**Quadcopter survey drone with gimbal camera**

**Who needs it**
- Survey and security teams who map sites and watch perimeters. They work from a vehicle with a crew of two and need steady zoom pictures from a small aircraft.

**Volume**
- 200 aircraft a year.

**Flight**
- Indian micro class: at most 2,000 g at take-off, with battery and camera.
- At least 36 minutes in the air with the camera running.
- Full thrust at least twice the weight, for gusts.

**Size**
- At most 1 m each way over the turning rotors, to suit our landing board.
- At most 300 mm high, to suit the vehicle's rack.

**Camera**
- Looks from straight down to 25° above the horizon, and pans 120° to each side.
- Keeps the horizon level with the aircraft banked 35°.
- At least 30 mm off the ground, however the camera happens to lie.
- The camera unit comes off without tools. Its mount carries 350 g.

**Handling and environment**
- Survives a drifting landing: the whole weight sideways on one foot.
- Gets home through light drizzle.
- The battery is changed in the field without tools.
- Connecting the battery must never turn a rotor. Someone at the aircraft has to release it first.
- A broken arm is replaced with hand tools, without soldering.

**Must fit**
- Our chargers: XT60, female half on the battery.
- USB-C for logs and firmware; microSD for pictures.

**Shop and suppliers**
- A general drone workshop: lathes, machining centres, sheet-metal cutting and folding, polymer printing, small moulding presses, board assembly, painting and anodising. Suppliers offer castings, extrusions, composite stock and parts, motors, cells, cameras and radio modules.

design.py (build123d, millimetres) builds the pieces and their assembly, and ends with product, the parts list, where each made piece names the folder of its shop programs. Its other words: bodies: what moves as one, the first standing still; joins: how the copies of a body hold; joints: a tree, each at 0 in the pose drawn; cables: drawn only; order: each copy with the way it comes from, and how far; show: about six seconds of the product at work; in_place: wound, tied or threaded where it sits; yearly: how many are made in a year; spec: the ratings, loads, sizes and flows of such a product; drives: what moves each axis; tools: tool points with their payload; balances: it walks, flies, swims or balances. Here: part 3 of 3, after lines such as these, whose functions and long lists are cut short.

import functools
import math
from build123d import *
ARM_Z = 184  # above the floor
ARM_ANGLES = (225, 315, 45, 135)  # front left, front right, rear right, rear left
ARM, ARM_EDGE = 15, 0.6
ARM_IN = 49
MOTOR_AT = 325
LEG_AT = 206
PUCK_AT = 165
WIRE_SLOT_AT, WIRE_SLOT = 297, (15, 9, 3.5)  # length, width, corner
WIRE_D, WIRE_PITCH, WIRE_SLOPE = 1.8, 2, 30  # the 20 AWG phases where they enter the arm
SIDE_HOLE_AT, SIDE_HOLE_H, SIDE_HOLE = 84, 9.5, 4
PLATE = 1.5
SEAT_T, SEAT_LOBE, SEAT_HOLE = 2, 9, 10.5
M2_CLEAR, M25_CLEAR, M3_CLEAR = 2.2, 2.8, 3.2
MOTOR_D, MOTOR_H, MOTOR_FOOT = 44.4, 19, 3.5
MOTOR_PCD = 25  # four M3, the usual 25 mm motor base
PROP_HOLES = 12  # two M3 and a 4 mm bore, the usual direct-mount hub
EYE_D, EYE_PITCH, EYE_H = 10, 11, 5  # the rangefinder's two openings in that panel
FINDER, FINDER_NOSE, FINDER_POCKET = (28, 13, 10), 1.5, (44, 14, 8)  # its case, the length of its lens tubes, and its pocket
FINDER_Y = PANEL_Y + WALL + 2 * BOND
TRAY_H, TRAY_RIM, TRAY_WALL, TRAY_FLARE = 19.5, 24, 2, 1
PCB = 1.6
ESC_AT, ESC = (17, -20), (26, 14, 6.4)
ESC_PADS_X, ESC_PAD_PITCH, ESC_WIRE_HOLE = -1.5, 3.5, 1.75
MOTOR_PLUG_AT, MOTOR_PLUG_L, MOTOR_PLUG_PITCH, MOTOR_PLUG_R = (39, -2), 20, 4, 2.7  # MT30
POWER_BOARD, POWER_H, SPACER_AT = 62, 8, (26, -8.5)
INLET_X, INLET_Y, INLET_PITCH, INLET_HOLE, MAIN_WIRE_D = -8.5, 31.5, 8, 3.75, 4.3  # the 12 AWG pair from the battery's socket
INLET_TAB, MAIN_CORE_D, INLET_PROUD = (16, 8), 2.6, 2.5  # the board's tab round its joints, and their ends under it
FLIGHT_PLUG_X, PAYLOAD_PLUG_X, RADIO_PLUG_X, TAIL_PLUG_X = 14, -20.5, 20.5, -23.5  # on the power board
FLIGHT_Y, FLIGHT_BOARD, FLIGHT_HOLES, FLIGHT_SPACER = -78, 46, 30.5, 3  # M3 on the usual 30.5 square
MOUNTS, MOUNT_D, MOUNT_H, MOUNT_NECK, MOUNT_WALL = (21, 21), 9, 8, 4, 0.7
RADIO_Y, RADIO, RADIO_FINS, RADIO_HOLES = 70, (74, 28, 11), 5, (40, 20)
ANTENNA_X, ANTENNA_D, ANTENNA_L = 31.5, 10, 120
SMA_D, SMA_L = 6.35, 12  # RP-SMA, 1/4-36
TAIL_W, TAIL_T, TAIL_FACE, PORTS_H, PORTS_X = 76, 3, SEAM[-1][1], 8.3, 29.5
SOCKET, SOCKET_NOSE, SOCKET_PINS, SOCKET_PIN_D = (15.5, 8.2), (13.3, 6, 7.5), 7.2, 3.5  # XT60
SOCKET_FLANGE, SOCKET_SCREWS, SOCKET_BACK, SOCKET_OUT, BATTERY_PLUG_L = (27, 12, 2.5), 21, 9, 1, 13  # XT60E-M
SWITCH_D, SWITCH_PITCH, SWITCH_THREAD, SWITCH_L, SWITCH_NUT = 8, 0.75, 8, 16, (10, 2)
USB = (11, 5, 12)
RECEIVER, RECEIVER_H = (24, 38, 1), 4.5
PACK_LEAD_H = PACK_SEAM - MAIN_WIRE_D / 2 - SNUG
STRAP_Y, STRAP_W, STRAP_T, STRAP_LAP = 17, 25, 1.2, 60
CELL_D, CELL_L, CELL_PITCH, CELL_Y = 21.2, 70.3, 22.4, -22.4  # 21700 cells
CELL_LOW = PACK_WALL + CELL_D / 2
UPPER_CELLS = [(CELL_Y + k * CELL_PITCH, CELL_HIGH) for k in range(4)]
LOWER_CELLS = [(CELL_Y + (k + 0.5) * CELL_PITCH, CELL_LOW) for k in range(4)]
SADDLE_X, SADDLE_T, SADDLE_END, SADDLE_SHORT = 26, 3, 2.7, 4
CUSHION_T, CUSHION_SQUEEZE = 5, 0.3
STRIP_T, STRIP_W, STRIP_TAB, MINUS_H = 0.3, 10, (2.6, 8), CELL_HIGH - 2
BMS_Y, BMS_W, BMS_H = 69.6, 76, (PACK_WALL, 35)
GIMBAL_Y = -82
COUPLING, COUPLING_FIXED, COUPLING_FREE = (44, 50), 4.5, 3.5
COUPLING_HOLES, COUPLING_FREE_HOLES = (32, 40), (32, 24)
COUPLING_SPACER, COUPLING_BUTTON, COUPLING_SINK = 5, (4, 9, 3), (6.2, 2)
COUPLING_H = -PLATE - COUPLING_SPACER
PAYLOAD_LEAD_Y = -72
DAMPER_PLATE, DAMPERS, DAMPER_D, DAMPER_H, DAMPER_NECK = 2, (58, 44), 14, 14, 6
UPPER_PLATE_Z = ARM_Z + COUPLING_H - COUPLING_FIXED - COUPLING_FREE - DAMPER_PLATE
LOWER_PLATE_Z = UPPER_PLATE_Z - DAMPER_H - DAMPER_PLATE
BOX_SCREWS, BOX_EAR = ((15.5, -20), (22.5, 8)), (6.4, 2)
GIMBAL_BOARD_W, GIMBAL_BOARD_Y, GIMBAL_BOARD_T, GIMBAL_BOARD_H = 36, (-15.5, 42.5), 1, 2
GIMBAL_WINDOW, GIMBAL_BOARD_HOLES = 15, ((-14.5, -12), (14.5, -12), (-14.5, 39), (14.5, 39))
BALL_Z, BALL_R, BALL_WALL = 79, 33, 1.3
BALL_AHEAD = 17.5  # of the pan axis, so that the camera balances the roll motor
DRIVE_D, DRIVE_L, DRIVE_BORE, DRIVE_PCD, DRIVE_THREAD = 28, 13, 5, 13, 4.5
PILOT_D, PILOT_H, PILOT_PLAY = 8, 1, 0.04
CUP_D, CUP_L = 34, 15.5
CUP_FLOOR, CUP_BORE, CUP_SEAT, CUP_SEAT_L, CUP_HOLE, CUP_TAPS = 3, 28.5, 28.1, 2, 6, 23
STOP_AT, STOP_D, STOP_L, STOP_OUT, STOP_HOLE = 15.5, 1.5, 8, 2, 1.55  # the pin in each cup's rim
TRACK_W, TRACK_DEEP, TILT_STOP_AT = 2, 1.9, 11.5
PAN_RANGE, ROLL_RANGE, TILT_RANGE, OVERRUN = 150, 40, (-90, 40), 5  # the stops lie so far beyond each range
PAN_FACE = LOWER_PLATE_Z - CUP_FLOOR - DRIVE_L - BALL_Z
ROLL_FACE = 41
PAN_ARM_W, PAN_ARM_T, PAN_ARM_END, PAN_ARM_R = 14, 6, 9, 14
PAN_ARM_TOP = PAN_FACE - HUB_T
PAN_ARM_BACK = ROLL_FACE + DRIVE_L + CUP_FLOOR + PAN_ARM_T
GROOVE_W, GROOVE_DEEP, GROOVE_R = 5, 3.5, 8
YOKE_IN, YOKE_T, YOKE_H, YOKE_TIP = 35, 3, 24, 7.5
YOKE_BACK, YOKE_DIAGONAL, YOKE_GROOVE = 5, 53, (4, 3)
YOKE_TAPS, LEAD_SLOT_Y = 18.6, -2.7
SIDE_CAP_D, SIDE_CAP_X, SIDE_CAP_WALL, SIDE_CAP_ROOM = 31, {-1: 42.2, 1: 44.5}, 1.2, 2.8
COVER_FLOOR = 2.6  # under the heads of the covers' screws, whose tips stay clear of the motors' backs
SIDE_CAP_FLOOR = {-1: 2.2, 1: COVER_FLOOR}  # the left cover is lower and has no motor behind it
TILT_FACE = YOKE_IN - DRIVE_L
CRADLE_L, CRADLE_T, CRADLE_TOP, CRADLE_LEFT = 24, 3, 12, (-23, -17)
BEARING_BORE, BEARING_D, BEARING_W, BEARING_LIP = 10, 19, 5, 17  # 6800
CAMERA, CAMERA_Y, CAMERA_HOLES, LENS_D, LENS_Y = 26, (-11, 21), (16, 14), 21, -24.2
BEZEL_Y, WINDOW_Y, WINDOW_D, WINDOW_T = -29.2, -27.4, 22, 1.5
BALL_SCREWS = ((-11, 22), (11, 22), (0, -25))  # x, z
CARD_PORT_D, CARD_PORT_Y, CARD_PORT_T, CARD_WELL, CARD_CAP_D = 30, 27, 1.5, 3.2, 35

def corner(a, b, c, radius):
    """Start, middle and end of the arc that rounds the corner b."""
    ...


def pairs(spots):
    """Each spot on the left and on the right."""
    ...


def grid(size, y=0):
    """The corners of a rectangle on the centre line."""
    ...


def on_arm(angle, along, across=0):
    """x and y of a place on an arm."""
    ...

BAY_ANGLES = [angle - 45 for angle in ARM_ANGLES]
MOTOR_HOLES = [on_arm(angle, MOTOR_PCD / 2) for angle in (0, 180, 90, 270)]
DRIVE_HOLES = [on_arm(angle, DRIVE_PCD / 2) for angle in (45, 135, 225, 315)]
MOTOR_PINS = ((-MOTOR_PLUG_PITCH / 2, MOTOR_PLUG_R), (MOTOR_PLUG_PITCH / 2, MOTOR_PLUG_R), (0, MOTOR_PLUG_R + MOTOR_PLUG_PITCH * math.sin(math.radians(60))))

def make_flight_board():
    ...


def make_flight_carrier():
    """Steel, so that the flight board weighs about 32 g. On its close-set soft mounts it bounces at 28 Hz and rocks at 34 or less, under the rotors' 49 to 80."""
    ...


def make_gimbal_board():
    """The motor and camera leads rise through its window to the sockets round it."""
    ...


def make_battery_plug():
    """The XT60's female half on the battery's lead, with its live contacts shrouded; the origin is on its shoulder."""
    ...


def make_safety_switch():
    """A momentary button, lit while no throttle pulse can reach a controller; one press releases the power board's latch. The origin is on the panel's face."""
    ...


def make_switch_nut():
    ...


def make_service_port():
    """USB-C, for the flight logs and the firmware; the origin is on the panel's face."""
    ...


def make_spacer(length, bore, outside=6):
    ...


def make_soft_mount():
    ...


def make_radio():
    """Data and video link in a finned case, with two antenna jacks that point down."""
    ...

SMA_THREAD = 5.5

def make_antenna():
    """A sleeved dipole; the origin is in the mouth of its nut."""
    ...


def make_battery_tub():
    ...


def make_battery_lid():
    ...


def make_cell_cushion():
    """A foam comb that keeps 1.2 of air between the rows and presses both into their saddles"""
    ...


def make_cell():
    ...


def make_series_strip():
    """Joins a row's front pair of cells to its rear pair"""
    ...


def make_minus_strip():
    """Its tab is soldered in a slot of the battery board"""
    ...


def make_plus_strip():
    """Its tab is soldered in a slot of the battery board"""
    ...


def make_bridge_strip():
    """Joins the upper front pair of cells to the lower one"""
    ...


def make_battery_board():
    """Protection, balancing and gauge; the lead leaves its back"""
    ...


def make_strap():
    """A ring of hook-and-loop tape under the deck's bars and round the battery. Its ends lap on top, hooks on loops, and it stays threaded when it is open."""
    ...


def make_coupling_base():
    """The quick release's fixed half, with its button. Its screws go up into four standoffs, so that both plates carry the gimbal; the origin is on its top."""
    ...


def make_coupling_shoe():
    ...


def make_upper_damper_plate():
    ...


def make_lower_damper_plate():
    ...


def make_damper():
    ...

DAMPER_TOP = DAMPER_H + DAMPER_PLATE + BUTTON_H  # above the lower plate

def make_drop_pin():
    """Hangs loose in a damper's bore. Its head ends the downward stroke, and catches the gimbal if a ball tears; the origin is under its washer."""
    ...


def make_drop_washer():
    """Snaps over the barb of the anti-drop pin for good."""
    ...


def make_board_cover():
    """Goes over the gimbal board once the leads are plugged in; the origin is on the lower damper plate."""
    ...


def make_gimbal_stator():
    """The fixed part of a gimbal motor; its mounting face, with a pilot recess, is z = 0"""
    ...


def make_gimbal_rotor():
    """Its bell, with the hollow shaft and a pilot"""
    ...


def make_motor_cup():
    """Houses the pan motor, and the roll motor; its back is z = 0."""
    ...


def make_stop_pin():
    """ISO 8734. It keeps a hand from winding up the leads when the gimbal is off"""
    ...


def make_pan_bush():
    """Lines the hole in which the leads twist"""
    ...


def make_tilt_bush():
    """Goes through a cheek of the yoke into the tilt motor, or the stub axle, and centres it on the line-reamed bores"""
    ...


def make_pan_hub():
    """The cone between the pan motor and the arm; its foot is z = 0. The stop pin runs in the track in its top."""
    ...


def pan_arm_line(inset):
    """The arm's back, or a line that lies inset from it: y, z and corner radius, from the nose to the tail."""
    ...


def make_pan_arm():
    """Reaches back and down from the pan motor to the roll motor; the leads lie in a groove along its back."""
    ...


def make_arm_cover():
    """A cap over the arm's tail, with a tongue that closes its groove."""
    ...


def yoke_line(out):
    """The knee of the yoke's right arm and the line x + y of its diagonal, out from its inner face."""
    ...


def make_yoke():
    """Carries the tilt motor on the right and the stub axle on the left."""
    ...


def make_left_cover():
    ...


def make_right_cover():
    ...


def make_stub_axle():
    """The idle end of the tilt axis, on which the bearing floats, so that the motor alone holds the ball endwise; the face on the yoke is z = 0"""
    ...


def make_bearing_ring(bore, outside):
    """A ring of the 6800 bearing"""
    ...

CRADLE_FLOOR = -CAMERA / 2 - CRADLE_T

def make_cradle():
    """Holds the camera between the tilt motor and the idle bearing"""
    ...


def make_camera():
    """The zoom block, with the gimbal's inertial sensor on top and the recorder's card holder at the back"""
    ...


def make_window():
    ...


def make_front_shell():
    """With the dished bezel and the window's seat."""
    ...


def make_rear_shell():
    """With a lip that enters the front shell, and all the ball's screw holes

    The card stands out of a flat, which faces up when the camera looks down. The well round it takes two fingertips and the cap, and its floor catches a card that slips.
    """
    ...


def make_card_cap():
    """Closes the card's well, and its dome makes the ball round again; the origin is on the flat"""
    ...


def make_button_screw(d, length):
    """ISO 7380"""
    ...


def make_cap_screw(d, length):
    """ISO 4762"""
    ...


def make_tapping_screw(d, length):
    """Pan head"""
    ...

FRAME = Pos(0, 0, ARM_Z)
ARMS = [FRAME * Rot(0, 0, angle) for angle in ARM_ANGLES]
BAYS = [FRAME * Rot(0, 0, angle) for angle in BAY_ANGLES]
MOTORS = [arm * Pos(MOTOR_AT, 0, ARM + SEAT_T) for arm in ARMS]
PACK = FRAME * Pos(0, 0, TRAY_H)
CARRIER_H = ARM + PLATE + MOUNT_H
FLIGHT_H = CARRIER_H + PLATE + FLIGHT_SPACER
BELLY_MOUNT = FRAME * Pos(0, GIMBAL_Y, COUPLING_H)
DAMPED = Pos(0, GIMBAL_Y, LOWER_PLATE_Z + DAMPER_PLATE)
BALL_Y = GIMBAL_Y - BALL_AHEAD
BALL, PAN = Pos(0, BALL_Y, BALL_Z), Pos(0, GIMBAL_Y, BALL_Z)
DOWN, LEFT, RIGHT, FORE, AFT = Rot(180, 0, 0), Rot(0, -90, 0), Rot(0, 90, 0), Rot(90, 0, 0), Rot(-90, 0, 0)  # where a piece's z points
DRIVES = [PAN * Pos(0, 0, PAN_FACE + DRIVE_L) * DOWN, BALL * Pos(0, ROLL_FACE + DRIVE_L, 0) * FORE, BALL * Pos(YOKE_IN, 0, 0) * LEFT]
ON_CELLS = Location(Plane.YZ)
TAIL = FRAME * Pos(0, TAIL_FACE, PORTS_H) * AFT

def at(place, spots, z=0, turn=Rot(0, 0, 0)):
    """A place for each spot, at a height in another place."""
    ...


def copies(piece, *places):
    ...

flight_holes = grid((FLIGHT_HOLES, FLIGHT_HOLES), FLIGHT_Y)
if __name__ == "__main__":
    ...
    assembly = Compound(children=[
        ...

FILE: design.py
        *copies(make_button_screw(2.5, 6), at(TAIL, pairs([(SOCKET_SCREWS / 2, 0)]))),  # Socket screw
        TAIL * Pos(PORTS_X, 0) * make_safety_switch(),  # Safety switch-1
        TAIL * Pos(PORTS_X, 0, -TAIL_T) * DOWN * make_switch_nut(),  # Switch nut-1
        TAIL * Pos(-PORTS_X, 0) * make_service_port(),  # Service port-1
        *copies(make_soft_mount(), at(FRAME, grid(MOUNTS, FLIGHT_Y), CARRIER_H - MOUNT_H / 2)),  # Soft mount
        FRAME * Pos(0, FLIGHT_Y, CARRIER_H) * make_flight_carrier(),  # Flight carrier-1
        *copies(make_spacer(FLIGHT_SPACER, M3_CLEAR), at(FRAME, flight_holes, CARRIER_H + PLATE)),  # Flight spacer
        *copies(make_button_screw(3, 8), at(FRAME, flight_holes, FLIGHT_H + PCB)),  # Mount screw
        FRAME * Pos(0, FLIGHT_Y, FLIGHT_H) * make_flight_board(),  # Flight board-1
        FRAME * Pos(0, RADIO_Y, 0) * make_radio(),  # Radio-1
        *copies(make_button_screw(2.5, 5), at(FRAME, grid(RADIO_HOLES, RADIO_Y), -PLATE, DOWN)),  # Radio screw
        *copies(make_antenna(), at(FRAME, pairs([(ANTENNA_X, RADIO_Y)]), SMA_THREAD - SMA_L)),  # Antenna
        PACK * make_battery_tub(),  # Battery tub-1
        PACK * make_battery_lid(),  # Battery lid-1
        *copies(make_cell(), at(PACK * ON_CELLS, UPPER_CELLS + LOWER_CELLS)),  # Cell
        *copies(make_cell_cushion(), [PACK * Pos(side * SADDLE_X - CUSHION_T / 2, 0) * ON_CELLS for side in (-1, 1)]),  # Cell cushion
        *copies(make_series_strip(), at(PACK * ON_CELLS, [(y - STRIP_W / 2, z) for y, z in (UPPER_CELLS[0], LOWER_CELLS[0])], CELL_L / 2)),  # Series strip
        PACK * ON_CELLS * Pos(UPPER_CELLS[2][0] - STRIP_W / 2, MINUS_H, -CELL_L / 2 - STRIP_T) * make_minus_strip(),  # Minus strip-1
        PACK * ON_CELLS * Pos(LOWER_CELLS[2][0] - STRIP_W / 2, CELL_LOW, -CELL_L / 2 - STRIP_T) * make_plus_strip(),  # Plus strip-1
        PACK * ON_CELLS * Pos(0, 0, -CELL_L / 2 - STRIP_T) * make_bridge_strip(),  # Bridge strip-1
        PACK * make_battery_board(),  # Battery board-1
        TAIL * Pos(0, 0, SOCKET_OUT) * make_battery_plug(),  # Battery plug-1
        PACK * Pos(0, STRAP_Y, 0) * make_strap(),  # Battery strap-1
        *copies(make_spacer(COUPLING_SPACER, M3_CLEAR), at(BELLY_MOUNT, grid(COUPLING_HOLES))),  # Coupling spacer
        BELLY_MOUNT * make_coupling_base(),  # Coupling base-1
        BELLY_MOUNT * make_coupling_shoe(),  # Coupling shoe-1
        *copies(make_spacer(ARM, 3), at(FRAME, grid(COUPLING_HOLES, GIMBAL_Y))),  # Nose standoff
        *copies(make_button_screw(3, 6), at(FRAME, grid(COUPLING_HOLES, GIMBAL_Y), ARM + PLATE)),  # Standoff screw
        *copies(make_button_screw(3, 14), at(BELLY_MOUNT, grid(COUPLING_HOLES), COUPLING_SINK[1] - COUPLING_FIXED, DOWN)),  # Coupling screw
        Pos(0, GIMBAL_Y, UPPER_PLATE_Z) * make_upper_damper_plate(),  # Upper damper plate-1
        *copies(make_button_screw(2.5, 5), at(Pos(0, GIMBAL_Y), grid(COUPLING_FREE_HOLES), UPPER_PLATE_Z, DOWN)),  # Shoe screw
        *copies(make_damper(), at(DAMPED, grid(DAMPERS), DAMPER_H / 2)),  # Damper
        *copies(make_drop_pin(), at(DAMPED, grid(DAMPERS), DAMPER_TOP)),  # Drop pin
        *copies(make_drop_washer(), at(DAMPED, grid(DAMPERS), DAMPER_TOP)),  # Drop washer
        Pos(0, GIMBAL_Y, LOWER_PLATE_Z) * make_lower_damper_plate(),  # Lower damper plate-1
        DAMPED * make_board_cover(),  # Board cover-1
        DAMPED * Pos(0, 0, GIMBAL_BOARD_H) * make_gimbal_board(),  # Gimbal board-1
        *copies(make_spacer(GIMBAL_BOARD_H, M2_CLEAR, 4), at(DAMPED, GIMBAL_BOARD_HOLES)),  # Gimbal board spacer
        *copies(make_cap_screw(2, 5), at(DAMPED, GIMBAL_BOARD_HOLES, GIMBAL_BOARD_H + GIMBAL_BOARD_T)),  # Gimbal board screw
        *copies(make_cap_screw(2, 4), at(DAMPED, pairs(BOX_SCREWS), BOX_EAR[1])),  # Board cover screw
        *copies(make_motor_cup(), [drive * Pos(0, 0, -CUP_FLOOR) for drive in DRIVES[:2]]),  # Motor cup
        *copies(make_stop_pin(), [drive * Pos(0, STOP_AT, CUP_L - CUP_FLOOR + STOP_OUT) for drive in DRIVES[:2]]),  # Stop pin
        Pos(0, GIMBAL_Y, LOWER_PLATE_Z + PILOT_H) * make_pan_bush(),  # Pan bush-1

        *copies(make_tilt_bush(), [BALL * way * Pos(0, 0, YOKE_IN + YOKE_T) for way in (RIGHT, LEFT)]),  # Tilt bush
        *copies(make_gimbal_stator(), DRIVES),  # Gimbal stator
        *copies(make_gimbal_rotor(), DRIVES),  # Gimbal rotor
        *copies(make_cap_screw(2, 8), at(DAMPED, DRIVE_HOLES)),  # Pan stator screw
        PAN * Pos(0, 0, PAN_ARM_TOP) * make_pan_hub(),  # Pan hub-1
        BALL * make_pan_arm(),  # Pan arm-1
        *copies(make_cap_screw(2, 16), at(PAN, DRIVE_HOLES, PAN_ARM_TOP - PAN_ARM_T, DOWN)),  # Pan rotor screw
        *copies(make_cap_screw(2, 12), at(BALL * AFT, DRIVE_HOLES, PAN_ARM_BACK)),  # Roll stator screw
        BALL * make_arm_cover(),  # Arm cover-1
        *copies(make_cap_screw(2, 5), at(BALL * AFT, pairs([(CUP_TAPS / 2, 0)]), PAN_ARM_BACK - PAN_ARM_T + COVER_FLOOR)),  # Arm cover screw
        BALL * make_yoke(),  # Yoke-1
        *copies(make_cap_screw(2, 8), at(BALL * FORE, DRIVE_HOLES, YOKE_BACK - ROLL_FACE)),  # Roll rotor screw
        *copies(make_cap_screw(2, 6), *[at(BALL * way, DRIVE_HOLES, YOKE_IN + YOKE_T) for way in (LEFT, RIGHT)]),  # Yoke screw
        BALL * Pos(-YOKE_IN - YOKE_T, TILT_STOP_AT) * LEFT * make_cap_screw(2, 6),  # Tilt stop screw-1
        BALL * make_left_cover(),  # Left cover-1
        BALL * make_right_cover(),  # Right cover-1
        *copies(make_cap_screw(2, 5), *[at(BALL * way, pairs([(YOKE_TAPS / 2, 0)]), YOKE_IN + YOKE_T + SIDE_CAP_FLOOR[x]) for x, way in ((-1, LEFT), (1, RIGHT))]),  # Side cover screw
        BALL * Pos(-YOKE_IN, 0, 0) * RIGHT * make_stub_axle(),  # Stub axle-1
        BALL * Pos(CRADLE_LEFT[0], 0, 0) * RIGHT * make_bearing_ring(BEARING_BORE, 12.9),  # Tilt bearing inner-1
        BALL * Pos(CRADLE_LEFT[0], 0, 0) * RIGHT * make_bearing_ring(13, BEARING_D),  # Tilt bearing outer-1
        BALL * make_cradle(),  # Cradle-1
        *copies(make_cap_screw(2, 6), at(BALL * LEFT, DRIVE_HOLES, CRADLE_T - TILT_FACE)),  # Tilt rotor screw
        BALL * make_camera(),  # Zoom camera-1
        *copies(make_cap_screw(2, 6), at(BALL, grid(CAMERA_HOLES)[:2], CRADLE_FLOOR, DOWN)),  # Camera screw
        BALL * make_rear_shell(),  # Rear shell-1
        BALL * Pos(0, CARD_PORT_Y, 0) * AFT * make_card_cap(),  # Card cap-1
        *copies(make_cap_screw(2, 8), at(BALL, grid(CAMERA_HOLES)[2:], CRADLE_FLOOR - 2, DOWN)),  # Shell screw
        BALL * make_front_shell(),  # Front shell-1
        BALL * Pos(0, WINDOW_Y, 0) * FORE * make_window(),  # Window-1
        *copies(make_tapping_screw(2.2, 6.5), [BALL * Pos(x, 1.6, z) * AFT for x, z in BALL_SCREWS]),  # Front shell screw
    ])


def lead(body, place, radius, *points):
    """A cable's points on one body: straight runs, joined by bends of that radius or of a point's own fourth number."""
    spots = [(place * Pos(*p[:3])).position for p in points]
    marks = [(spots[0], spots[1] - spots[0])]
    for a, b, c, p in zip(spots, spots[1:], spots[2:], points[1:]):
        start, _, end = corner(a, b, c, p[3] if len(p) > 3 else radius)
        marks += [(start, b - a), (end, c - b)]
    marks.append((spots[-1], spots[-1] - spots[-2]))
    return [[body, [round(v, 2) for v in spot], [round(v, 3) for v in way.normalized()]] for spot, way in marks]


def cable(d, colour, *parts):
    return {"d": d, "finish": f"{colour} rubber", "through": [mark for part in parts for mark in part]}


BY_THE_LEG, BY_THE_ROOT, STACK_H = -5.25, -4.2, 5.3  # the phases keep to one flank, stacked, where the leg's bush and the root block go in beside them
TWIST_AT, TWIST_LAY, TWIST_TURNS, TWIST_R, TWIST_CENTRE = 192, 16, 4, 1.1, (-4.3, 9.7)


def twisted(arm, k):
    """Phase k where the three are laid up together on the bench, so that their fields cancel under a puck's compass."""
    marks, (across, up) = [], TWIST_CENTRE
    for quarter in range(4 * TWIST_TURNS + 1):
        y, z = on_arm(270 + 120 * k + 90 * quarter, TWIST_R)
        spot = Vector(TWIST_AT - quarter * TWIST_LAY / 4, across + y, up + z)
        marks += lead("frame", arm, 0, tuple(spot), tuple(spot + Vector(-TWIST_LAY / math.tau, -z, y)))[:1]
    return marks


def arm_cables(arm, bay):
    """Three phases from the motor to its plug and on to its controller, and the controller's supply and throttle leads."""
    foot, start, run = ARM + SEAT_T + MOTOR_FOOT / 2, MOTOR_AT - MOTOR_PCD / 2 - 3.8, 1 / math.tan(math.radians(WIRE_SLOPE))
    (plug_x, plug_y), (esc_x, esc_y), bend = MOTOR_PLUG_AT, ESC_AT, 3 * WIRE_D
    wires = []
    for k, (across, pin) in enumerate(MOTOR_PINS):
        lane, high, low, x = (k - 1) * WIRE_PITCH, TWIST_CENTRE[1] + (k - 1) * WIRE_D, STACK_H + (k - 1) * WIRE_D, plug_x - across
        outer = lead("frame", arm, 8, (start, lane, foot), (WIRE_SLOT_AT + run * (foot - ARM), lane, foot), (WIRE_SLOT_AT - run * (ARM - high), lane, high),
                     (LEG_AT + 60, lane, high), (LEG_AT + 20, BY_THE_LEG, high), (LEG_AT - 4, BY_THE_LEG, high))
        inner = lead("frame", bay, bend, (*on_arm(45, SIDE_HOLE_AT + 15, BY_THE_ROOT), low), (*on_arm(45, ARM_IN - 6, BY_THE_ROOT), low),
                     (x, plug_y + MOTOR_PLUG_L / 2 + 6, pin), (x, plug_y + MOTOR_PLUG_L / 2, pin))
        y = esc_y + 1.25 * across
        wires += [cable(WIRE_D, "black", outer, twisted(arm, k), inner),
                  cable(WIRE_D, "black", lead("frame", bay, bend, (x, plug_y - MOTOR_PLUG_L / 2, pin), (x, y, pin), (esc_x + ESC[0] / 2, y, min(pin, 5.5))))]
    feeds = [cable(d, colour, lead("frame", bay, bend, (esc_x - ESC[0] / 2, y, 2.4), (ESC_PADS_X, y, 2.4), (ESC_PADS_X, y, POWER_H)))
             for d, colour, y in ((WIRE_D, "red", esc_y + ESC_PAD_PITCH), (WIRE_D, "black", esc_y - ESC_PAD_PITCH), (0.9, "white", esc_y))]
    return wires + feeds


def puck_cable(arm):
    top = FLIGHT_H + PCB + 1.4
    turn = (arm * Pos(SIDE_HOLE_AT, 22.4, SIDE_HOLE_H)).position
    inside = [(PUCK_AT + 3.5, 0, ARM + RECEIVER_H), (PUCK_AT + 3.5, 0, 12.3), (PUCK_AT - 45, 0, 12.3), (PUCK_AT - 62, -1.5, SIDE_HOLE_H + 1),
              (SIDE_HOLE_AT, -1.5, SIDE_HOLE_H)]
    return cable(2.2, "grey", lead("frame", Pos(0, 0, 0), 7, *[tuple((arm * Pos(p)).position) for p in inside], tuple(turn),
                                   (-35, FLIGHT_Y, ARM_Z + top), (-FLIGHT_BOARD / 2, FLIGHT_Y, ARM_Z + top)))


def main_cables(side, colour):
    """One pole from the battery to its plug, and from the socket over the radio to the power board, where its bared end is bent into its hole."""
    x, pad, on_board, out, bend = side * SOCKET_PINS / 2, INLET_X + side * INLET_PITCH / 2, POWER_H + PCB + MAIN_WIRE_D / 2, TAIL_FACE + SOCKET_OUT + BATTERY_PLUG_L, 13
    return [cable(MAIN_WIRE_D, colour, lead("frame", FRAME, bend, (x, BMS_Y + PCB, TRAY_H + PACK_LEAD_H), (x, out + 15, TRAY_H + PACK_LEAD_H), (x, out + 15, PORTS_H),
                                            (x, out, PORTS_H))),
            cable(MAIN_WIRE_D, colour, lead("frame", FRAME, bend, (x, TAIL_FACE - TAIL_T - SOCKET_BACK, PORTS_H), (x, 55, PORTS_H), (pad, 42, on_board),
                                            (pad, INLET_Y, on_board))),
            {**cable(MAIN_CORE_D, colour, lead("frame", FRAME, 0, (pad, INLET_Y, on_board), (pad, INLET_Y, POWER_H - INLET_PROUD))), "finish": "copper"}]


def tail_cable(d, lane, x, back):
    """From the power board over the radio to a part of the tail panel."""
    over = RADIO[2] + d / 2 + 0.2
    return cable(d, "grey", lead("frame", FRAME, 3 * d, (TAIL_PLUG_X + lane, POWER_BOARD / 2, PLUGS_H), (TAIL_PLUG_X + lane, 56, over), (x, 78, over),
                                 (x, RADIO_Y + RADIO[1] / 2 + 1.5, over), (x, back - 2.5, PORTS_H), (x, back, PORTS_H)))


PLUGS_H = POWER_H + PCB + 1.8
GIMBAL_PLUGS_Z = LOWER_PLATE_Z + DAMPER_PLATE + GIMBAL_BOARD_H + GIMBAL_BOARD_T + 1.3 - BALL_Z
BEND = 4.3


def down_the_arm(socket, lane, last):
    """From a socket of the gimbal board through the pan motor and the arm's groove to the roll motor."""
    (_, top), upper, lower, (back, _) = pan_arm_line(GROOVE_DEEP - 1)
    return (lead("frame", PAN, BEND, (*socket, GIMBAL_PLUGS_Z), (lane, 0, GIMBAL_PLUGS_Z), (lane, 0, PAN_FACE + DRIVE_L))
            + lead("pan", BALL, BEND, (lane, BALL_AHEAD, PAN_FACE), (lane, BALL_AHEAD, top), (lane, *upper), (lane, *lower), (lane, back, 0), (lane, last, 0)))


def round_the_yoke(lane):
    """From the roll motor's bore under the right cover to the tilt motor."""
    (x, y, _), diagonal = yoke_line(YOKE_T + SIDE_CAP_ROOM / 2)
    groove = ROLL_FACE - YOKE_GROOVE[1] + 0.8
    return lead("roll", BALL, BEND, (-0.6, ROLL_FACE + 3, lane), (-0.6, groove, lane), (diagonal - groove, groove, lane, 5), (x, y, lane, 9), (x, -0.6, lane), (YOKE_IN - 2, -0.6, lane))


def names(piece, *numbers):
    return [f"{piece}-{n}" for n in numbers]


def upto(piece, last, first=1):
    return names(piece, *range(first, last + 1))


def tapped(d, spots, start, end, male=False):
    pitch = {2: 0.4, 2.5: 0.45, 3: 0.5, SMA_D: 25.4 / 36, SWITCH_D: SWITCH_PITCH}[d]
    return [{"male": male, "d": d, "pitch": round(pitch, 3), "from": [x, y, start], "to": [x, y, end]} for x, y in spots]


def made(folder, material, finish, **more):
    return {"folder": folder, "material": material, "finish": finish, **more}


def bought(name, material, finish, grams, **more):
    return {"bought": name, "material": material, "finish": finish, "grams": grams, **more}


def put(these, way=(0, 0, 1), travel=40):
    return {"put": [these] if isinstance(these, str) else these, "from": list(way), "travel": travel}


def group(name, first, *steps):
    return {"group": name, "steps": [{"put": [first] if isinstance(first, str) else first}, *steps]}


BELOW, FRONT, BEHIND, PORT, STARBOARD = (0, 0, -1), (0, -1, 0), (0, 1, 0), (-1, 0, 0), (1, 0, 0)
ARM_NAMES = ["Left front arm-1", *upto("Plain arm", 3)]
PROPELLERS = ("Propeller CCW-1", "Propeller CW-1", "Propeller CCW-2", "Propeller CW-2")
ROTOR_NAMES = ("front left rotor", "front right rotor", "rear right rotor", "rear left rotor")


def arm_steps(n):
    """Arm n is built aside. The motor comes first: its phases, already twisted and with the boot on them, are drawn into the tube while it is empty.

    Their flat stretches are then held to one flank, and leg bush, puck sleeve and root block go in beside them. The plug is soldered on last.
    """
    outward, inward, left, right = [(*on_arm(ARM_ANGLES[n - 1] + turn, 1), 0) for turn in (0, 180, 90, 270)]
    two = (2 * n - 1, 2 * n)
    before, puck = [], []
    if n == 1:
        before = [group(f"puck {n}", f"Puck base-{n}", put(f"Satellite receiver-{n}"), put(f"Puck lid-{n}"), put(names("Puck lid screw", *two), BELOW))]
        puck = [put(f"Puck sleeve-{n}", left, 20), put(f"@puck {n}"), put(f"Puck screw-{two[0]}", right), put(f"Puck screw-{two[1]}", left),
                put(f"Lead grommet-{n}", left, 10)]
    motor = [f"Motor base-{n}", f"Motor windings-{n}", *names("Motor bearing", *two), f"Motor bell-{n}"]
    return [*before, group(f"arm {n}", ARM_NAMES[n - 1], put(f"End plug-{n}", outward, 50), put(names("Crush sleeve", *two), BELOW),
                           put(f"Grommet-{n}"), put(f"Motor seat-{n}"), put(motor), put(names("Motor bolt", *two), BELOW), put(names("Motor screw", *two), BELOW),
                           put(f"Leg bush-{n}", BELOW), *puck, put(f"Root block-{n}", inward))]


def plug_step(n):
    """The plug goes down beside the power board, and in under its edge."""
    return {"put": [f"Motor plug-{n}"], "path": [[*on_arm(BAY_ANGLES[n - 1], 2), 0], [0, 0, 40]]}


ALU, NYLON = "aluminium 6061-T6", "PA12"
BLACK, CARBON, GREY = "black anodised", "#38383b plastic", "#4c4c51 paint"
SQUARE_TUBE = "carbon square tube 15 x 15 x 1, twill over lengthwise plies, 95 GPa, cut and drilled"
MOTOR = "brushless outrunner motor 4006, 400 KV, 14.8 V, 16 A, shaft 4"
GIMBAL_MOTOR = "brushless gimbal motor 2208, 12 V, 0.3 A, 0.6 A peak, hollow shaft, with magnetic encoder"
QUICK_RELEASE = "payload quick-release coupling with push button and eight spring contacts"
# Every machine screw is set with medium thread locker, which the joins do not list
SCREWS = {"Root screw": "ISO7380 M3x8", "Motor bolt": "ISO7380 M3x20", "Motor screw": "ISO7380 M3x5", "Propeller screw": "ISO7380 M3x12",
          "Leg screw": "ISO7380 M2.5x8", "Puck lid screw": "TAPPING 2.2x6.5", "Puck screw": "ISO7380 M2.5x8", "Cover screw": "ISO7380 M3x8",
          "Spacer screw": "ISO7380 M3x5", "Mount screw": "ISO7380 M3x8", "Radio screw": "ISO7380 M2.5x5", "Coupling screw": "ISO7380 M3x14",
          "Shoe screw": "ISO7380 M2.5x5", "Gimbal board screw": "ISO4762 M2x5", "Board cover screw": "ISO4762 M2x4", "Pan stator screw": "ISO4762 M2x8",
          "Pan rotor screw": "ISO4762 M2x16", "Roll stator screw": "ISO4762 M2x12", "Arm cover screw": "ISO4762 M2x5", "Roll rotor screw": "ISO4762 M2x8",
          "Yoke screw": "ISO4762 M2x6", "Side cover screw": "ISO4762 M2x5", "Tilt rotor screw": "ISO4762 M2x6", "Camera screw": "ISO4762 M2x6",
          "Shell screw": "ISO4762 M2x8", "Front shell screw": "TAPPING 2.2x6.5", "Tilt stop screw": "ISO4762 M2x6",
          "Tail panel screw": "TAPPING 2.9x9.5", "Socket screw": "ISO7380 M2.5x6", "Standoff screw": "ISO7380 M3x6"}
STAINLESS = ("Puck screw", "Puck lid screw", "Propeller screw", "Board cover screw")  # nothing magnetic lies near a compass

product = {
    "name": "Survey quadcopter with gimbal camera",
    "yearly": 200,
    "pieces": {
        "Bottom plate": made("bottom_plate", ALU, BLACK),
        "Top plate": made("top_plate", "carbon laminate", CARBON),
        **{name: bought(f"{SQUARE_TUBE}, {name.lower()}", "carbon laminate", CARBON, 25) for name in ("Left front arm", "Plain arm")},
        "Root block": made("root_block", ALU, "plain aluminium"),
        "End plug": made("end_plug", NYLON, "#48484a plastic"),
        "Crush sleeve": made("crush_sleeve", ALU, BLACK),
        "Motor seat": made("motor_seat", ALU, BLACK),
        "Propeller cap": made("propeller_cap", ALU, "plain aluminium"),
        "Leg": made("leg", "carbon laminate", CARBON),
        "Leg bush": made("leg_bush", ALU, BLACK),
        "Leg plug": made("leg_plug", ALU, "plain aluminium"),
        "Puck base": made("puck_base", NYLON, GREY),
        "Puck lid": made("puck_lid", NYLON, "#808082 paint"),
        "Puck sleeve": made("puck_sleeve", ALU, "plain aluminium"),
        "Lower shell": made("lower_shell", NYLON, GREY),
        "Canopy": made("canopy", NYLON, GREY),
        "Deck": made("deck", NYLON, GREY),
        "Gasket": made("gasket", "foam", "black rubber"),
        "Seam gasket": made("seam_gasket", "foam", "black rubber"),
        "Tail panel": made("tail_panel", NYLON, GREY),
        "Flight carrier": made("flight_carrier", "stainless steel 304", "stainless steel"),
        "Cell cushion": made("cell_cushion", "foam", "black rubber"),
        "Power board": made("power_board", "FR4", "green"),
        "Flight board": made("flight_board", "FR4", "green"),
        "Gimbal board": made("gimbal_board", "FR4", "green"),
        "Battery tub": made("battery_tub", NYLON, "#2c2c30 plastic"),
        "Battery lid": made("battery_lid", NYLON, "#2c2c30 plastic"),
        "Series strip": made("series_strip", "copper", "copper"),
        "Minus strip": made("minus_strip", "copper", "copper"),
        "Plus strip": made("plus_strip", "copper", "copper"),
        "Bridge strip": made("bridge_strip", "copper", "copper"),
        "Upper damper plate": made("upper_damper_plate", ALU, BLACK),
        "Lower damper plate": made("lower_damper_plate", ALU, BLACK),
        "Board cover": made("board_cover", NYLON, "black plastic"),
        "Motor cup": made("motor_cup", ALU, BLACK),
        "Pan hub": made("pan_hub", ALU, BLACK),
        "Pan arm": made("pan_arm", ALU, BLACK),
        "Arm cover": made("arm_cover", NYLON, "black paint"),
        "Yoke": made("yoke", ALU, BLACK),
        "Left cover": made("left_cover", NYLON, "black paint"),
        "Right cover": made("right_cover", NYLON, "black paint"),
        "Stub axle": made("stub_axle", ALU, "plain aluminium"),
        "Tilt bush": made("tilt_bush", ALU, "plain aluminium"),
        "Cradle": made("cradle", ALU, BLACK),
        "Front shell": made("front_shell", NYLON, "black paint"),
        "Rear shell": made("rear_shell", NYLON, "black paint"),
        "Motor base": bought(MOTOR, "aluminium 7075", BLACK, 6, threads=tapped(3, MOTOR_HOLES, 0, MOTOR_FOOT)),
        "Motor windings": bought(MOTOR, "copper on silicon steel", "copper", 28),
        "Motor bearing": bought(MOTOR, "steel", "steel", 1),
        "Motor bell": bought(MOTOR, "aluminium and steel", "#26262a paint", 21, threads=tapped(3, pairs([(PROP_HOLES / 2, 0)]), MOTOR_H, MOTOR_H - 4)),
        "Propeller CCW": bought("carbon propeller 16 x 5.4, anticlockwise", "carbon laminate", "#7c7a76 plastic", 25),
        "Propeller CW": bought("carbon propeller 16 x 5.4, clockwise", "carbon laminate", "#7c7a76 plastic", 25),
        "Root pin": bought("slotted spring pin ISO 8752 4 x 18, heavy duty, 11.24 kN", "spring steel", "oiled spring steel", 1.053),
        "Grommet": bought("angled rubber cable boot for a slot 15 x 9, 1 mm panel", "rubber", "black rubber", 0.5),
        "Lead grommet": bought("rubber grommet for a 4 mm hole, 4 x 2.5, 1 mm panel", "rubber", "black rubber", 0.1),
        "Motor plug": bought("three-pole plug and socket MT30, 15 A, mated", "PA6", "yellow plastic", 2.6),
        "Foot": bought("rubber end cap for 6 mm rod", "rubber", "#303032 rubber", 0.3),
        "Satellite receiver": bought("GNSS receiver module with patch antenna and compass, 5 V 0.3 W", "FR4 and ceramic", "#b8a888 plastic", 11),
        "Rangefinder": bought("lidar rangefinder module 12 m, 5 V 0.5 W, I2C", "ABS and polycarbonate", "#101014 plastic", 4),
        "Speed controller": bought("brushless speed controller 30 A, 4S, with current limit and governor, in insulating sleeve", "FR4", "black plastic", 6),
        "Thermal pad": bought("self-adhesive thermal pad 24 x 11 x 0.5", "acrylic", "#8898b0 plastic", 0.2),
        "Spacer": bought("aluminium round spacer M3 x 8, threaded, outside 6", "aluminium", "plain aluminium", 0.48, threads=tapped(3, [(0, 0)], 0, POWER_H)),
        "Nose standoff": bought("aluminium round spacer M3 x 15, threaded, outside 6", "aluminium", "plain aluminium", 0.9, threads=tapped(3, [(0, 0)], 0, ARM)),
        "Coupling spacer": bought("aluminium round spacer M3 x 5, plain, outside 6", "aluminium", "plain aluminium", 0.27),
        "Battery socket": bought("XT60E-M panel connector, male, 60 A", "PA6", "yellow plastic", 5,
                                 threads=tapped(2.5, pairs([(SOCKET_SCREWS / 2, 0)]), 0, -SOCKET_FLANGE[2])),
        "Battery plug": bought("XT60H-F cable plug, female, 60 A", "PA6", "yellow plastic", 4),
        "Safety switch": bought("sealed momentary push switch 8 mm, 1 A, lit red 5 V", "stainless steel", "stainless steel", 3,
                                threads=tapped(SWITCH_D, [(0, 0)], -SWITCH_THREAD, 0, male=True)),
        "Switch nut": bought("thin panel nut M8x0.75, hexagon 10, 2 thick, brass", "brass", "nickel", 0.69, threads=tapped(SWITCH_D, [(0, 0)], 0, SWITCH_NUT[1])),
        "Service port": bought("potted USB-C panel socket with lead", "PA6", "black plastic", 1.5),
        "Soft mount": bought("hollow silicone damper ball 9 x 8, 0.25 N/mm", "silicone", "#202022 rubber", 0.2),
        "Flight spacer": bought("round spacer M3 x 3, bore 3.2, outside 6, nylon", "PA6", "natural white nylon", 0.069),
        "Gimbal board spacer": bought("round spacer M2 x 2, bore 2.2, outside 4, nylon", "PA6", "natural white nylon", 0.02),
        "Radio": bought("data and video radio module 2.4 GHz, 7 to 28 V, 4 W, with heat sink", "aluminium", BLACK, 36,
                        threads=tapped(2.5, grid(RADIO_HOLES), 0, 4.5) + tapped(SMA_D, pairs([(ANTENNA_X, 0)]), -SMA_L, SMA_THREAD - SMA_L, male=True)),
        "Antenna": bought("dipole antenna 2.4 GHz, RP-SMA", "ABS", "#28282a plastic", 8, threads=tapped(SMA_D, [(0, 0)], 0, -SMA_THREAD)),
        "Cell": bought("lithium-ion cell 21700, 3.6 V, 5000 mAh, 45 A, sleeved, with insulating ring", "steel", "#3a8a5a plastic", 69),
        "Battery board": bought("battery protection and gauge module 4S 60 A with fuse and thermistor, coated", "FR4", "green plastic", 20),
        "Battery strap": bought("double-sided hook-and-loop strap 25 x 320", "fabric", "black fabric", 6),
        "Coupling base": bought(QUICK_RELEASE, "aluminium", BLACK, 22),
        "Coupling shoe": bought(QUICK_RELEASE, "aluminium", BLACK, 22,
                                threads=tapped(2.5, grid(COUPLING_FREE_HOLES), -COUPLING_FIXED - COUPLING_FREE, -COUPLING_FIXED)),
        "Damper": bought("silicone gimbal damper ball 14 x 14", "silicone", "#202022 rubber", 1),
        "Drop pin": bought("gimbal anti-drop pin 2.5 x 30, nylon", "PA6", "#303032 plastic", 0.22),
        "Drop washer": bought("lock washer of an anti-drop pin, nylon", "PA6", "#b4b4b8 plastic", 0.06),
        "Gimbal stator": bought(GIMBAL_MOTOR, "aluminium and copper", BLACK, 15, threads=tapped(2, DRIVE_HOLES, 0, DRIVE_THREAD)),
        "Gimbal rotor": bought(GIMBAL_MOTOR, "aluminium and steel", BLACK, 10, threads=tapped(2, DRIVE_HOLES, DRIVE_L, DRIVE_L - DRIVE_THREAD)),
        "Stop pin": bought("hardened dowel pin 1.5 m6 x 8, steel, ISO 8734", "steel", "steel", 0.11),
        "Pan bush": bought("nylon insulating bush 5 x 6 x 4, flange 8 x 1", "PA6", "white plastic", 0.07),
        "Tilt bearing inner": {"bought": "BEARING 6800"},
        "Tilt bearing outer": {"bought": "BEARING 6800"},
        "Zoom camera": bought("zoom block camera 10x, 1080p, 9 to 14 V, 2 W, with microSD recorder and inertial sensor", "ABS and glass", "#20204a plastic", 42,
                              threads=tapped(2, grid(CAMERA_HOLES), -CAMERA / 2, 4 - CAMERA / 2)),
        "Window": bought("coated glass window 22 x 1.5", "glass", "clear", 1.4),
        "Card cap": bought("domed rubber blanking plug for a 30 mm hole, 1.5 mm panel", "rubber", "black rubber", 1.9),
        "Cover insert": {"bought": "INSERT M3x4"},
        **{name: {"bought": size, "finish": "stainless steel" if name in STAINLESS else "blackened steel"} for name, size in SCREWS.items()},
    },
    # The dampers and soft mounts give a little, and the coupling's shoe slides out forward at the push of its button; all stand with the frame
    "bodies": {
        "frame": ["Bottom plate-1"],
        **{rotor: [f"Motor bell-{n}", PROPELLERS[n - 1], f"Propeller cap-{n}", *names("Propeller screw", 2 * n - 1, 2 * n)] for n, rotor in enumerate(ROTOR_NAMES, 1)},
        "pan": ["Gimbal rotor-1", "Pan hub-1", "Pan arm-1", *upto("Pan rotor screw", 4), "Motor cup-2", "Gimbal stator-2", *upto("Roll stator screw", 4),
                "Stop pin-2", "Arm cover-1", *upto("Arm cover screw", 2)],
        "roll": ["Gimbal rotor-2", "Yoke-1", *upto("Roll rotor screw", 4), *upto("Yoke screw", 8), "Gimbal stator-3", "Stub axle-1", "Tilt bearing inner-1",
                 *upto("Tilt bush", 2), "Tilt stop screw-1", "Left cover-1", "Right cover-1", *upto("Side cover screw", 4)],
        "tilt": ["Gimbal rotor-3", "Cradle-1", "Tilt bearing outer-1", *upto("Tilt rotor screw", 4), "Zoom camera-1", *upto("Camera screw", 2), "Rear shell-1",
                 *upto("Shell screw", 2), "Card cap-1", "Front shell-1", "Window-1", *upto("Front shell screw", 3)],
    },
    "joins": [
        *[[f"Leg plug-{n}", f"Leg-{n}", "glue"] for n in range(1, 5)],
        *[[f"Foot-{n}", f"Leg-{n}", "press"] for n in range(1, 5)],
        *[[f"Grommet-{n}", arm, "snap"] for n, arm in enumerate(ARM_NAMES, 1)],
        ["Lead grommet-1", "Left front arm-1", "snap"],
        *[[f"Crush sleeve-{k}", other, "glue"] for n, arm in enumerate(ARM_NAMES, 1) for k in (2 * n - 1, 2 * n) for other in (arm, f"End plug-{n}")],
        *[[f"{piece}-{n}", arm, "glue"] for n, arm in enumerate(ARM_NAMES, 1) for piece in ("Root block", "Leg bush")],
        ["Puck sleeve-1", "Left front arm-1", "glue"],
        *[[f"Root pin-{n}", f"Root block-{n}", "press"] for n in range(1, 5)],
        *[[f"Motor plug-{n}", "Bottom plate-1", "glue"] for n in range(1, 5)],  # the controller's half only
        ["Seam gasket-1", "Deck-1", "glue"],
        *[[f"Thermal pad-{n}", other, "glue"] for n in range(1, 5) for other in ("Bottom plate-1", f"Speed controller-{n}")],
        ["Battery plug-1", "Battery socket-1", "press"],  # by the spring of its split pins
        ["Service port-1", "Tail panel-1", "glue"],
        ["Rangefinder-1", "Lower shell-1", "glue"],
        *[[f"Soft mount-{n}", other, "snap"] for n in range(1, 5) for other in ("Top plate-1", "Flight carrier-1")],
        *[[f"Cover insert-{n}", "Canopy-1" if n <= 4 else "Deck-1", "press"] for n in range(1, 9)],  # knurled, and melted in with a hot tip
        *[[f"Cell-{n}", f"Series strip-{1 + (n > 4)}", "weld"] for n in range(1, 9)],
        *[[f"Cell-{n}", f"{strip} strip-1", "weld"] for strip, cells in (("Minus", (3, 4)), ("Plus", (7, 8)), ("Bridge", (1, 2, 5, 6))) for n in cells],
        *[[f"{strip} strip-1", "Battery board-1", "solder"] for strip in ("Minus", "Plus")],
        *[[f"Cell-{n}", "Battery lid-1" if n <= 4 else "Battery tub-1", "glue"] for n in range(1, 9)],
        *[[f"Cell cushion-{n}", "Cell-6", "glue"] for n in (1, 2)],
        ["Battery board-1", "Battery tub-1", "glue"],
        ["Battery lid-1", "Battery tub-1", "glue"],
        *[["Battery strap-1", other, "tie"] for other in ("Battery lid-1", "Deck-1")],  # drawn tight and closed by its hooks
        *[[f"Damper-{n}", f"{plate} damper plate-1", "snap"] for n in range(1, 5) for plate in ("Upper", "Lower")],
        *[[f"Drop washer-{n}", f"Drop pin-{n}", "snap"] for n in range(1, 5)],
        *[[f"Drop washer-{n}", f"Damper-{n}", "rests"] for n in range(1, 5)],
        *[[f"Stop pin-{n}", f"Motor cup-{n}", "glue"] for n in (1, 2)],
        ["Pan bush-1", "Motor cup-1", "glue"],
        *[[f"Tilt bush-{n}", "Yoke-1", "glue"] for n in (1, 2)],
        ["Tilt bearing outer-1", "Cradle-1", "glue"],
        ["Card cap-1", "Rear shell-1", "snap"],
        ["Window-1", "Front shell-1", "glue"],
    ],
    "joints": [
        *[{"name": rotor, "type": "hinge", "on": "frame", "moves": rotor, "at": list(motor.position), "axis": [0, 0, 1]} for rotor, motor in zip(ROTOR_NAMES, MOTORS)],
        {"name": "pan", "type": "hinge", "on": "frame", "moves": "pan", "at": [0, GIMBAL_Y, BALL_Z + PAN_FACE], "axis": [0, 0, 1], "range": [-PAN_RANGE, PAN_RANGE]},
        {"name": "roll", "type": "hinge", "on": "pan", "moves": "roll", "at": [0, BALL_Y + ROLL_FACE, BALL_Z], "axis": [0, 1, 0], "range": [-ROLL_RANGE, ROLL_RANGE]},
        {"name": "tilt", "type": "hinge", "on": "roll", "moves": "tilt", "at": [0, BALL_Y, BALL_Z], "axis": [-1, 0, 0], "range": list(TILT_RANGE)},
    ],
    "drives": [
        *[{"joint": rotor, "by": [f"Motor base-{n}", f"Motor bell-{n}"], "rated": 0.2, "peak": 0.3, "speed": 4800 * 6} for n, rotor in enumerate(ROTOR_NAMES, 1)],
        *[{"joint": axis, "by": [f"Gimbal stator-{n}", f"Gimbal rotor-{n}"], "rated": 0.03, "peak": 0.06, "speed": 300}
          for n, axis in enumerate(("pan", "roll", "tilt"), 1)],
    ],
    "tools": [{"on": "Coupling shoe-1", "at": [0, GIMBAL_Y, UPPER_PLATE_Z], "payload_kg": 0.35},  # all that the coupling carries; the gimbal is that load
              {"on": "Zoom camera-1", "at": [0, BALL_Y + LENS_Y, BALL_Z], "payload_kg": 0}],
    "balances": True,
    # Rails
    #   16.8 to 12 V, 53 A peak: eight cells, 4S2P, 144 Wh, 90 A -> strips -> battery board, 60 A -> 12 AWG lead -> XT60 -> shunt and planes of the power board
    #   pack voltage, fused 1 A: power board -> radio lead; the radio takes 7 to 28 V and shares nothing with the payload
    #   12 V, 3 A, fused, sinking to 11 V with an empty pack: converter on the power board -> payload lead -> coupling -> gimbal board -> gimbal motors and camera, 2.1 A peak
    #   5 V, 1 A: converter on the power board -> flight lead -> flight board -> puck and rangefinder leads; 3.3 V is made on the flight and gimbal boards
    # Loads
    #   rotor motors: a 30 A controller, held to 12.5 A and 4800 rpm, on a 20 AWG pair and a throttle lead, then a 15 A plug and three 20 AWG phases inside the arm
    #   pan, roll and tilt motors, 0.6 A peak each: three drivers on the gimbal board, one six-core lead each for phases and encoder
    #   camera and its inertial sensor: one micro-coaxial lead through the three hollow shafts; it records on its card, with the place that the flight board sends
    #   satellite receiver: one shielded lead to the flight board; inertial sensors, barometer and the log's flash sit on that board
    #   rangefinder: one four-core lead to the flight board, plugged in before the canopy goes on
    #   safety switch and service port: one lead each to the power board, and on through the flight lead
    #   The battery is strapped down before it is plugged in. A latch on the power board comes up safe each time, and holds the four throttle lines low.
    #   One press of the safety switch releases it, and the motors beep. From then on the switch and its lead do nothing;
    #   the flight board sets the latch safe again when it disarms.
    #   There are no brakes. A lost link starts the flight home.
    "cables": [
        *[wire for arm, bay in zip(ARMS, BAYS) for wire in arm_cables(arm, bay)],
        puck_cable(ARMS[0]),
        *main_cables(-1, "red"), *main_cables(1, "black"),
        tail_cable(2, -2, -PORTS_X, TAIL_FACE - USB[2]), tail_cable(1.4, 2, PORTS_X, TAIL_FACE - SWITCH_L),
        cable(2.2, "grey", lead("frame", FRAME, 6.7, (FLIGHT_PLUG_X, -POWER_BOARD / 2, PLUGS_H), (FLIGHT_PLUG_X, -42.5, PLUGS_H),
                                (0, -46, FLIGHT_H + PCB + 1.4), (0, FLIGHT_Y + FLIGHT_BOARD / 2, FLIGHT_H + PCB + 1.4))),
        cable(1.8, "grey", lead("frame", FRAME, 6, (0, FINDER_Y + FINDER[2] - 2, EYE_H + FINDER[1] / 2), (0, FINDER_Y + FINDER[2] - 2, FLIGHT_H + PCB + 1.4),
                                (0, FLIGHT_Y - FLIGHT_BOARD / 2, FLIGHT_H + PCB + 1.4))),
        cable(2.4, "black", lead("frame", FRAME, 7.5, (PAYLOAD_PLUG_X, -POWER_BOARD / 2, PLUGS_H), (PAYLOAD_PLUG_X, -42, PLUGS_H), (0, -58, PLUGS_H),
                                 (0, PAYLOAD_LEAD_Y, PLUGS_H), (0, PAYLOAD_LEAD_Y, COUPLING_H))),
        cable(2.4, "black", lead("frame", FRAME, 7.5, (RADIO_PLUG_X, POWER_BOARD / 2, PLUGS_H), (RADIO_PLUG_X, 42, PLUGS_H), (RADIO_PLUG_X, 52, 4),
                                 (RADIO_PLUG_X, RADIO_Y - RADIO[1] / 2, 4))),
        *[cable(0.9, "white", lead("frame", PACK, 3, (x, y, z), (x, BMS_Y, z)))
          for x, y, z in ((CELL_L / 2 + 0.8, *UPPER_CELLS[3]), (CELL_L / 2 + 0.8, *LOWER_CELLS[3]),
                          (-CELL_L / 2 - 0.8, UPPER_CELLS[1][0] + 6, (CELL_LOW + MINUS_H) / 2))],
        cable(1.8, "black", lead("frame", PAN, 5.5, (0, COUPLING[1] / 2, UPPER_PLATE_Z + 3.8 - BALL_Z), (0, 56, UPPER_PLATE_Z + 3.8 - BALL_Z),
                                 (0, 56, GIMBAL_PLUGS_Z), (0, GIMBAL_BOARD_Y[1], GIMBAL_PLUGS_Z))),
        cable(1.4, "black", lead("frame", PAN, BEND, (0, GIMBAL_WINDOW / 2, GIMBAL_PLUGS_Z), (0, 1.7, GIMBAL_PLUGS_Z), (0, 1.7, PAN_FACE + DRIVE_L - 2))),
        cable(1.4, "black", down_the_arm((-GIMBAL_WINDOW / 2, 0), -1.6, ROLL_FACE + DRIVE_L - 2)),
        cable(1.4, "black", down_the_arm((GIMBAL_WINDOW / 2, 0), 1.6, ROLL_FACE + DRIVE_L), round_the_yoke(-0.9)),
        cable(1.4, "grey", down_the_arm((0, -GIMBAL_WINDOW / 2), 0, ROLL_FACE + DRIVE_L), round_the_yoke(0.9),
              lead("tilt", BALL, BEND, (TILT_FACE, 0, 0), (CAMERA / 2, 0, 0))),
    ],
    # The power board comes with its four controllers and the tail panel soldered on, and each arm with its plug, so nothing is soldered on the frame.
    "order": [
        {"put": ["Bottom plate-1"]},
        put(upto("Thermal pad", 4)), put(upto("Spacer", 4)), put(upto("Spacer screw", 4), BELOW), put("Radio-1"), put(upto("Radio screw", 4), BELOW),
        group("tail panel", "Tail panel-1", put("Battery socket-1", FRONT), put(upto("Socket screw", 2), BEHIND), put("Safety switch-1", BEHIND),
              put("Switch nut-1", FRONT), put("Service port-1", BEHIND)),
        put(["Power board-1", *upto("Speed controller", 4), "@tail panel"]), put(upto("Spacer screw", 8, 5)), put(upto("Tail panel screw", 2), BELOW),
        *[step for n in range(1, 5) for step in (*arm_steps(n), put(f"@arm {n}"), put(names("Root screw", 2 * n - 1, 2 * n), BELOW), plug_step(n))],
        group("flight board", "Flight carrier-1", put(upto("Flight spacer", 4)), put("Flight board-1"), put(upto("Mount screw", 4))),
        group("top plate", "Top plate-1", put(upto("Nose standoff", 4), BELOW), put(upto("Standoff screw", 4)), put(upto("Soft mount", 4)), put("@flight board")),
        put("@top plate"), put(upto("Root pin", 4)), put(upto("Root screw", 16, 9)),
        put(upto("Coupling spacer", 4), BELOW), put("Coupling base-1", BELOW), put(upto("Coupling screw", 4), BELOW),
        group("lower shell", "Lower shell-1", put("Rangefinder-1", BEHIND, 20)), put("@lower shell", BELOW), put("Gasket-1"),

        group("deck", "Deck-1", put(upto("Cover insert", 8, 5), BELOW), put("Seam gasket-1", FRONT)), put("@deck"),
        group("canopy", "Canopy-1", put(upto("Cover insert", 4), BELOW)), put("@canopy", travel=60), put(upto("Cover screw", 8), BELOW),
        *[step for n in range(1, 5) for step in (group(f"leg {n}", f"Leg-{n}", put(f"Leg plug-{n}"), put(f"Foot-{n}", BELOW)), put(f"@leg {n}", BELOW))],
        put(upto("Leg screw", 4)), put(upto("Antenna", 2), BELOW),
        group("front shell", "Front shell-1", put("Window-1", FRONT)),
        group("ball", "Cradle-1", put(["Gimbal stator-3", "Gimbal rotor-3"], STARBOARD), put(upto("Tilt rotor screw", 4), PORT, 12),
              put(["Tilt bearing inner-1", "Tilt bearing outer-1"], PORT), put("Stub axle-1", PORT), put("Zoom camera-1"), put(upto("Camera screw", 2), BELOW),
              put("Rear shell-1", BEHIND, 50), put("@front shell", FRONT), put(upto("Front shell screw", 3), BEHIND), put(upto("Shell screw", 2), BELOW),
              put("Card cap-1", BEHIND)),
        group("roll drive", "Motor cup-2", put("Stop pin-2", FRONT), put(["Gimbal stator-2", "Gimbal rotor-2"], FRONT)),
        group("shoe", "Coupling shoe-1", put("Upper damper plate-1", BELOW), put(upto("Shoe screw", 4), BELOW), put(upto("Damper", 4), BELOW)),
        group("gimbal", "Lower damper plate-1", put("Motor cup-1", BELOW), put("Stop pin-1", BELOW), put("Pan bush-1"),
              put(["Gimbal stator-1", "Gimbal rotor-1"], BELOW), put(upto("Pan stator screw", 4)),
              put(upto("Gimbal board spacer", 4)), put("Gimbal board-1"), put(upto("Gimbal board screw", 4)),
              put("Pan hub-1", BELOW), put("Pan arm-1", BELOW), put(upto("Pan rotor screw", 4), BELOW),
              put("@roll drive", FRONT), put(upto("Roll stator screw", 4), BEHIND), put("Yoke-1", FRONT), put(upto("Roll rotor screw", 4), FRONT),
              put("@ball", FRONT, 60), put("Tilt bush-1", STARBOARD), put("Tilt bush-2", PORT), put(upto("Yoke screw", 8, 5), STARBOARD),
              put(upto("Yoke screw", 4), PORT), put("Tilt stop screw-1", PORT),
              put("Left cover-1", PORT), put(upto("Side cover screw", 2), PORT), put("Right cover-1", STARBOARD), put(upto("Side cover screw", 4, 3), STARBOARD),
              put("Arm cover-1", BEHIND, 60), put(upto("Arm cover screw", 2), BEHIND), put("Board cover-1"), put(upto("Board cover screw", 4)),
              put("@shoe"), put(upto("Drop pin", 4), BELOW, 32), put(upto("Drop washer", 4))),
        put("@gimbal", FRONT, 130),
        group("cells", "Series strip-2", put(upto("Cell", 8, 5), PORT), put(upto("Cell cushion", 2)), put(upto("Cell", 4)), put("Series strip-1", STARBOARD),
              put(["Minus strip-1", "Plus strip-1", "Bridge strip-1"], PORT), put("Battery board-1", BEHIND)),
        group("battery", "Battery tub-1", put("@cells", travel=50), put("Battery lid-1")), put("@battery"),
        {"put": ["Battery strap-1"], "in_place": "threaded"},
        put(list(PROPELLERS)), put(upto("Propeller cap", 4)), put(upto("Propeller screw", 8)), put("Battery plug-1", BEHIND),
    ],
    "show": [
        {"move": {**{rotor: way * 720 * k for rotor, way in zip(ROTOR_NAMES, (1, -1, 1, -1))}, "pan": pan, "roll": roll, "tilt": tilt}, "seconds": 1.2, "steady": True}
        for k, (pan, roll, tilt) in enumerate(((-60, 0, -30), (60, 0, -45), (0, 0, -90), (0, 30, -30), (0, -30, 25), (0, 0, 0)), 1)
    ],
    "spec": {"grams": 2000, "size": [None, None, 252], "volts": 14.4, "watts": 220, "run_hours": 0.6,
             "loads": [{"on": "Motor base-1", "newtons": 13, "way": [0, 0, 1]},  # one rotor's full thrust
                       {"on": "Foot-1", "newtons": 20, "way": [1, 0, 0]}]},  # a drifting landing: the whole weight sideways on one foot
}
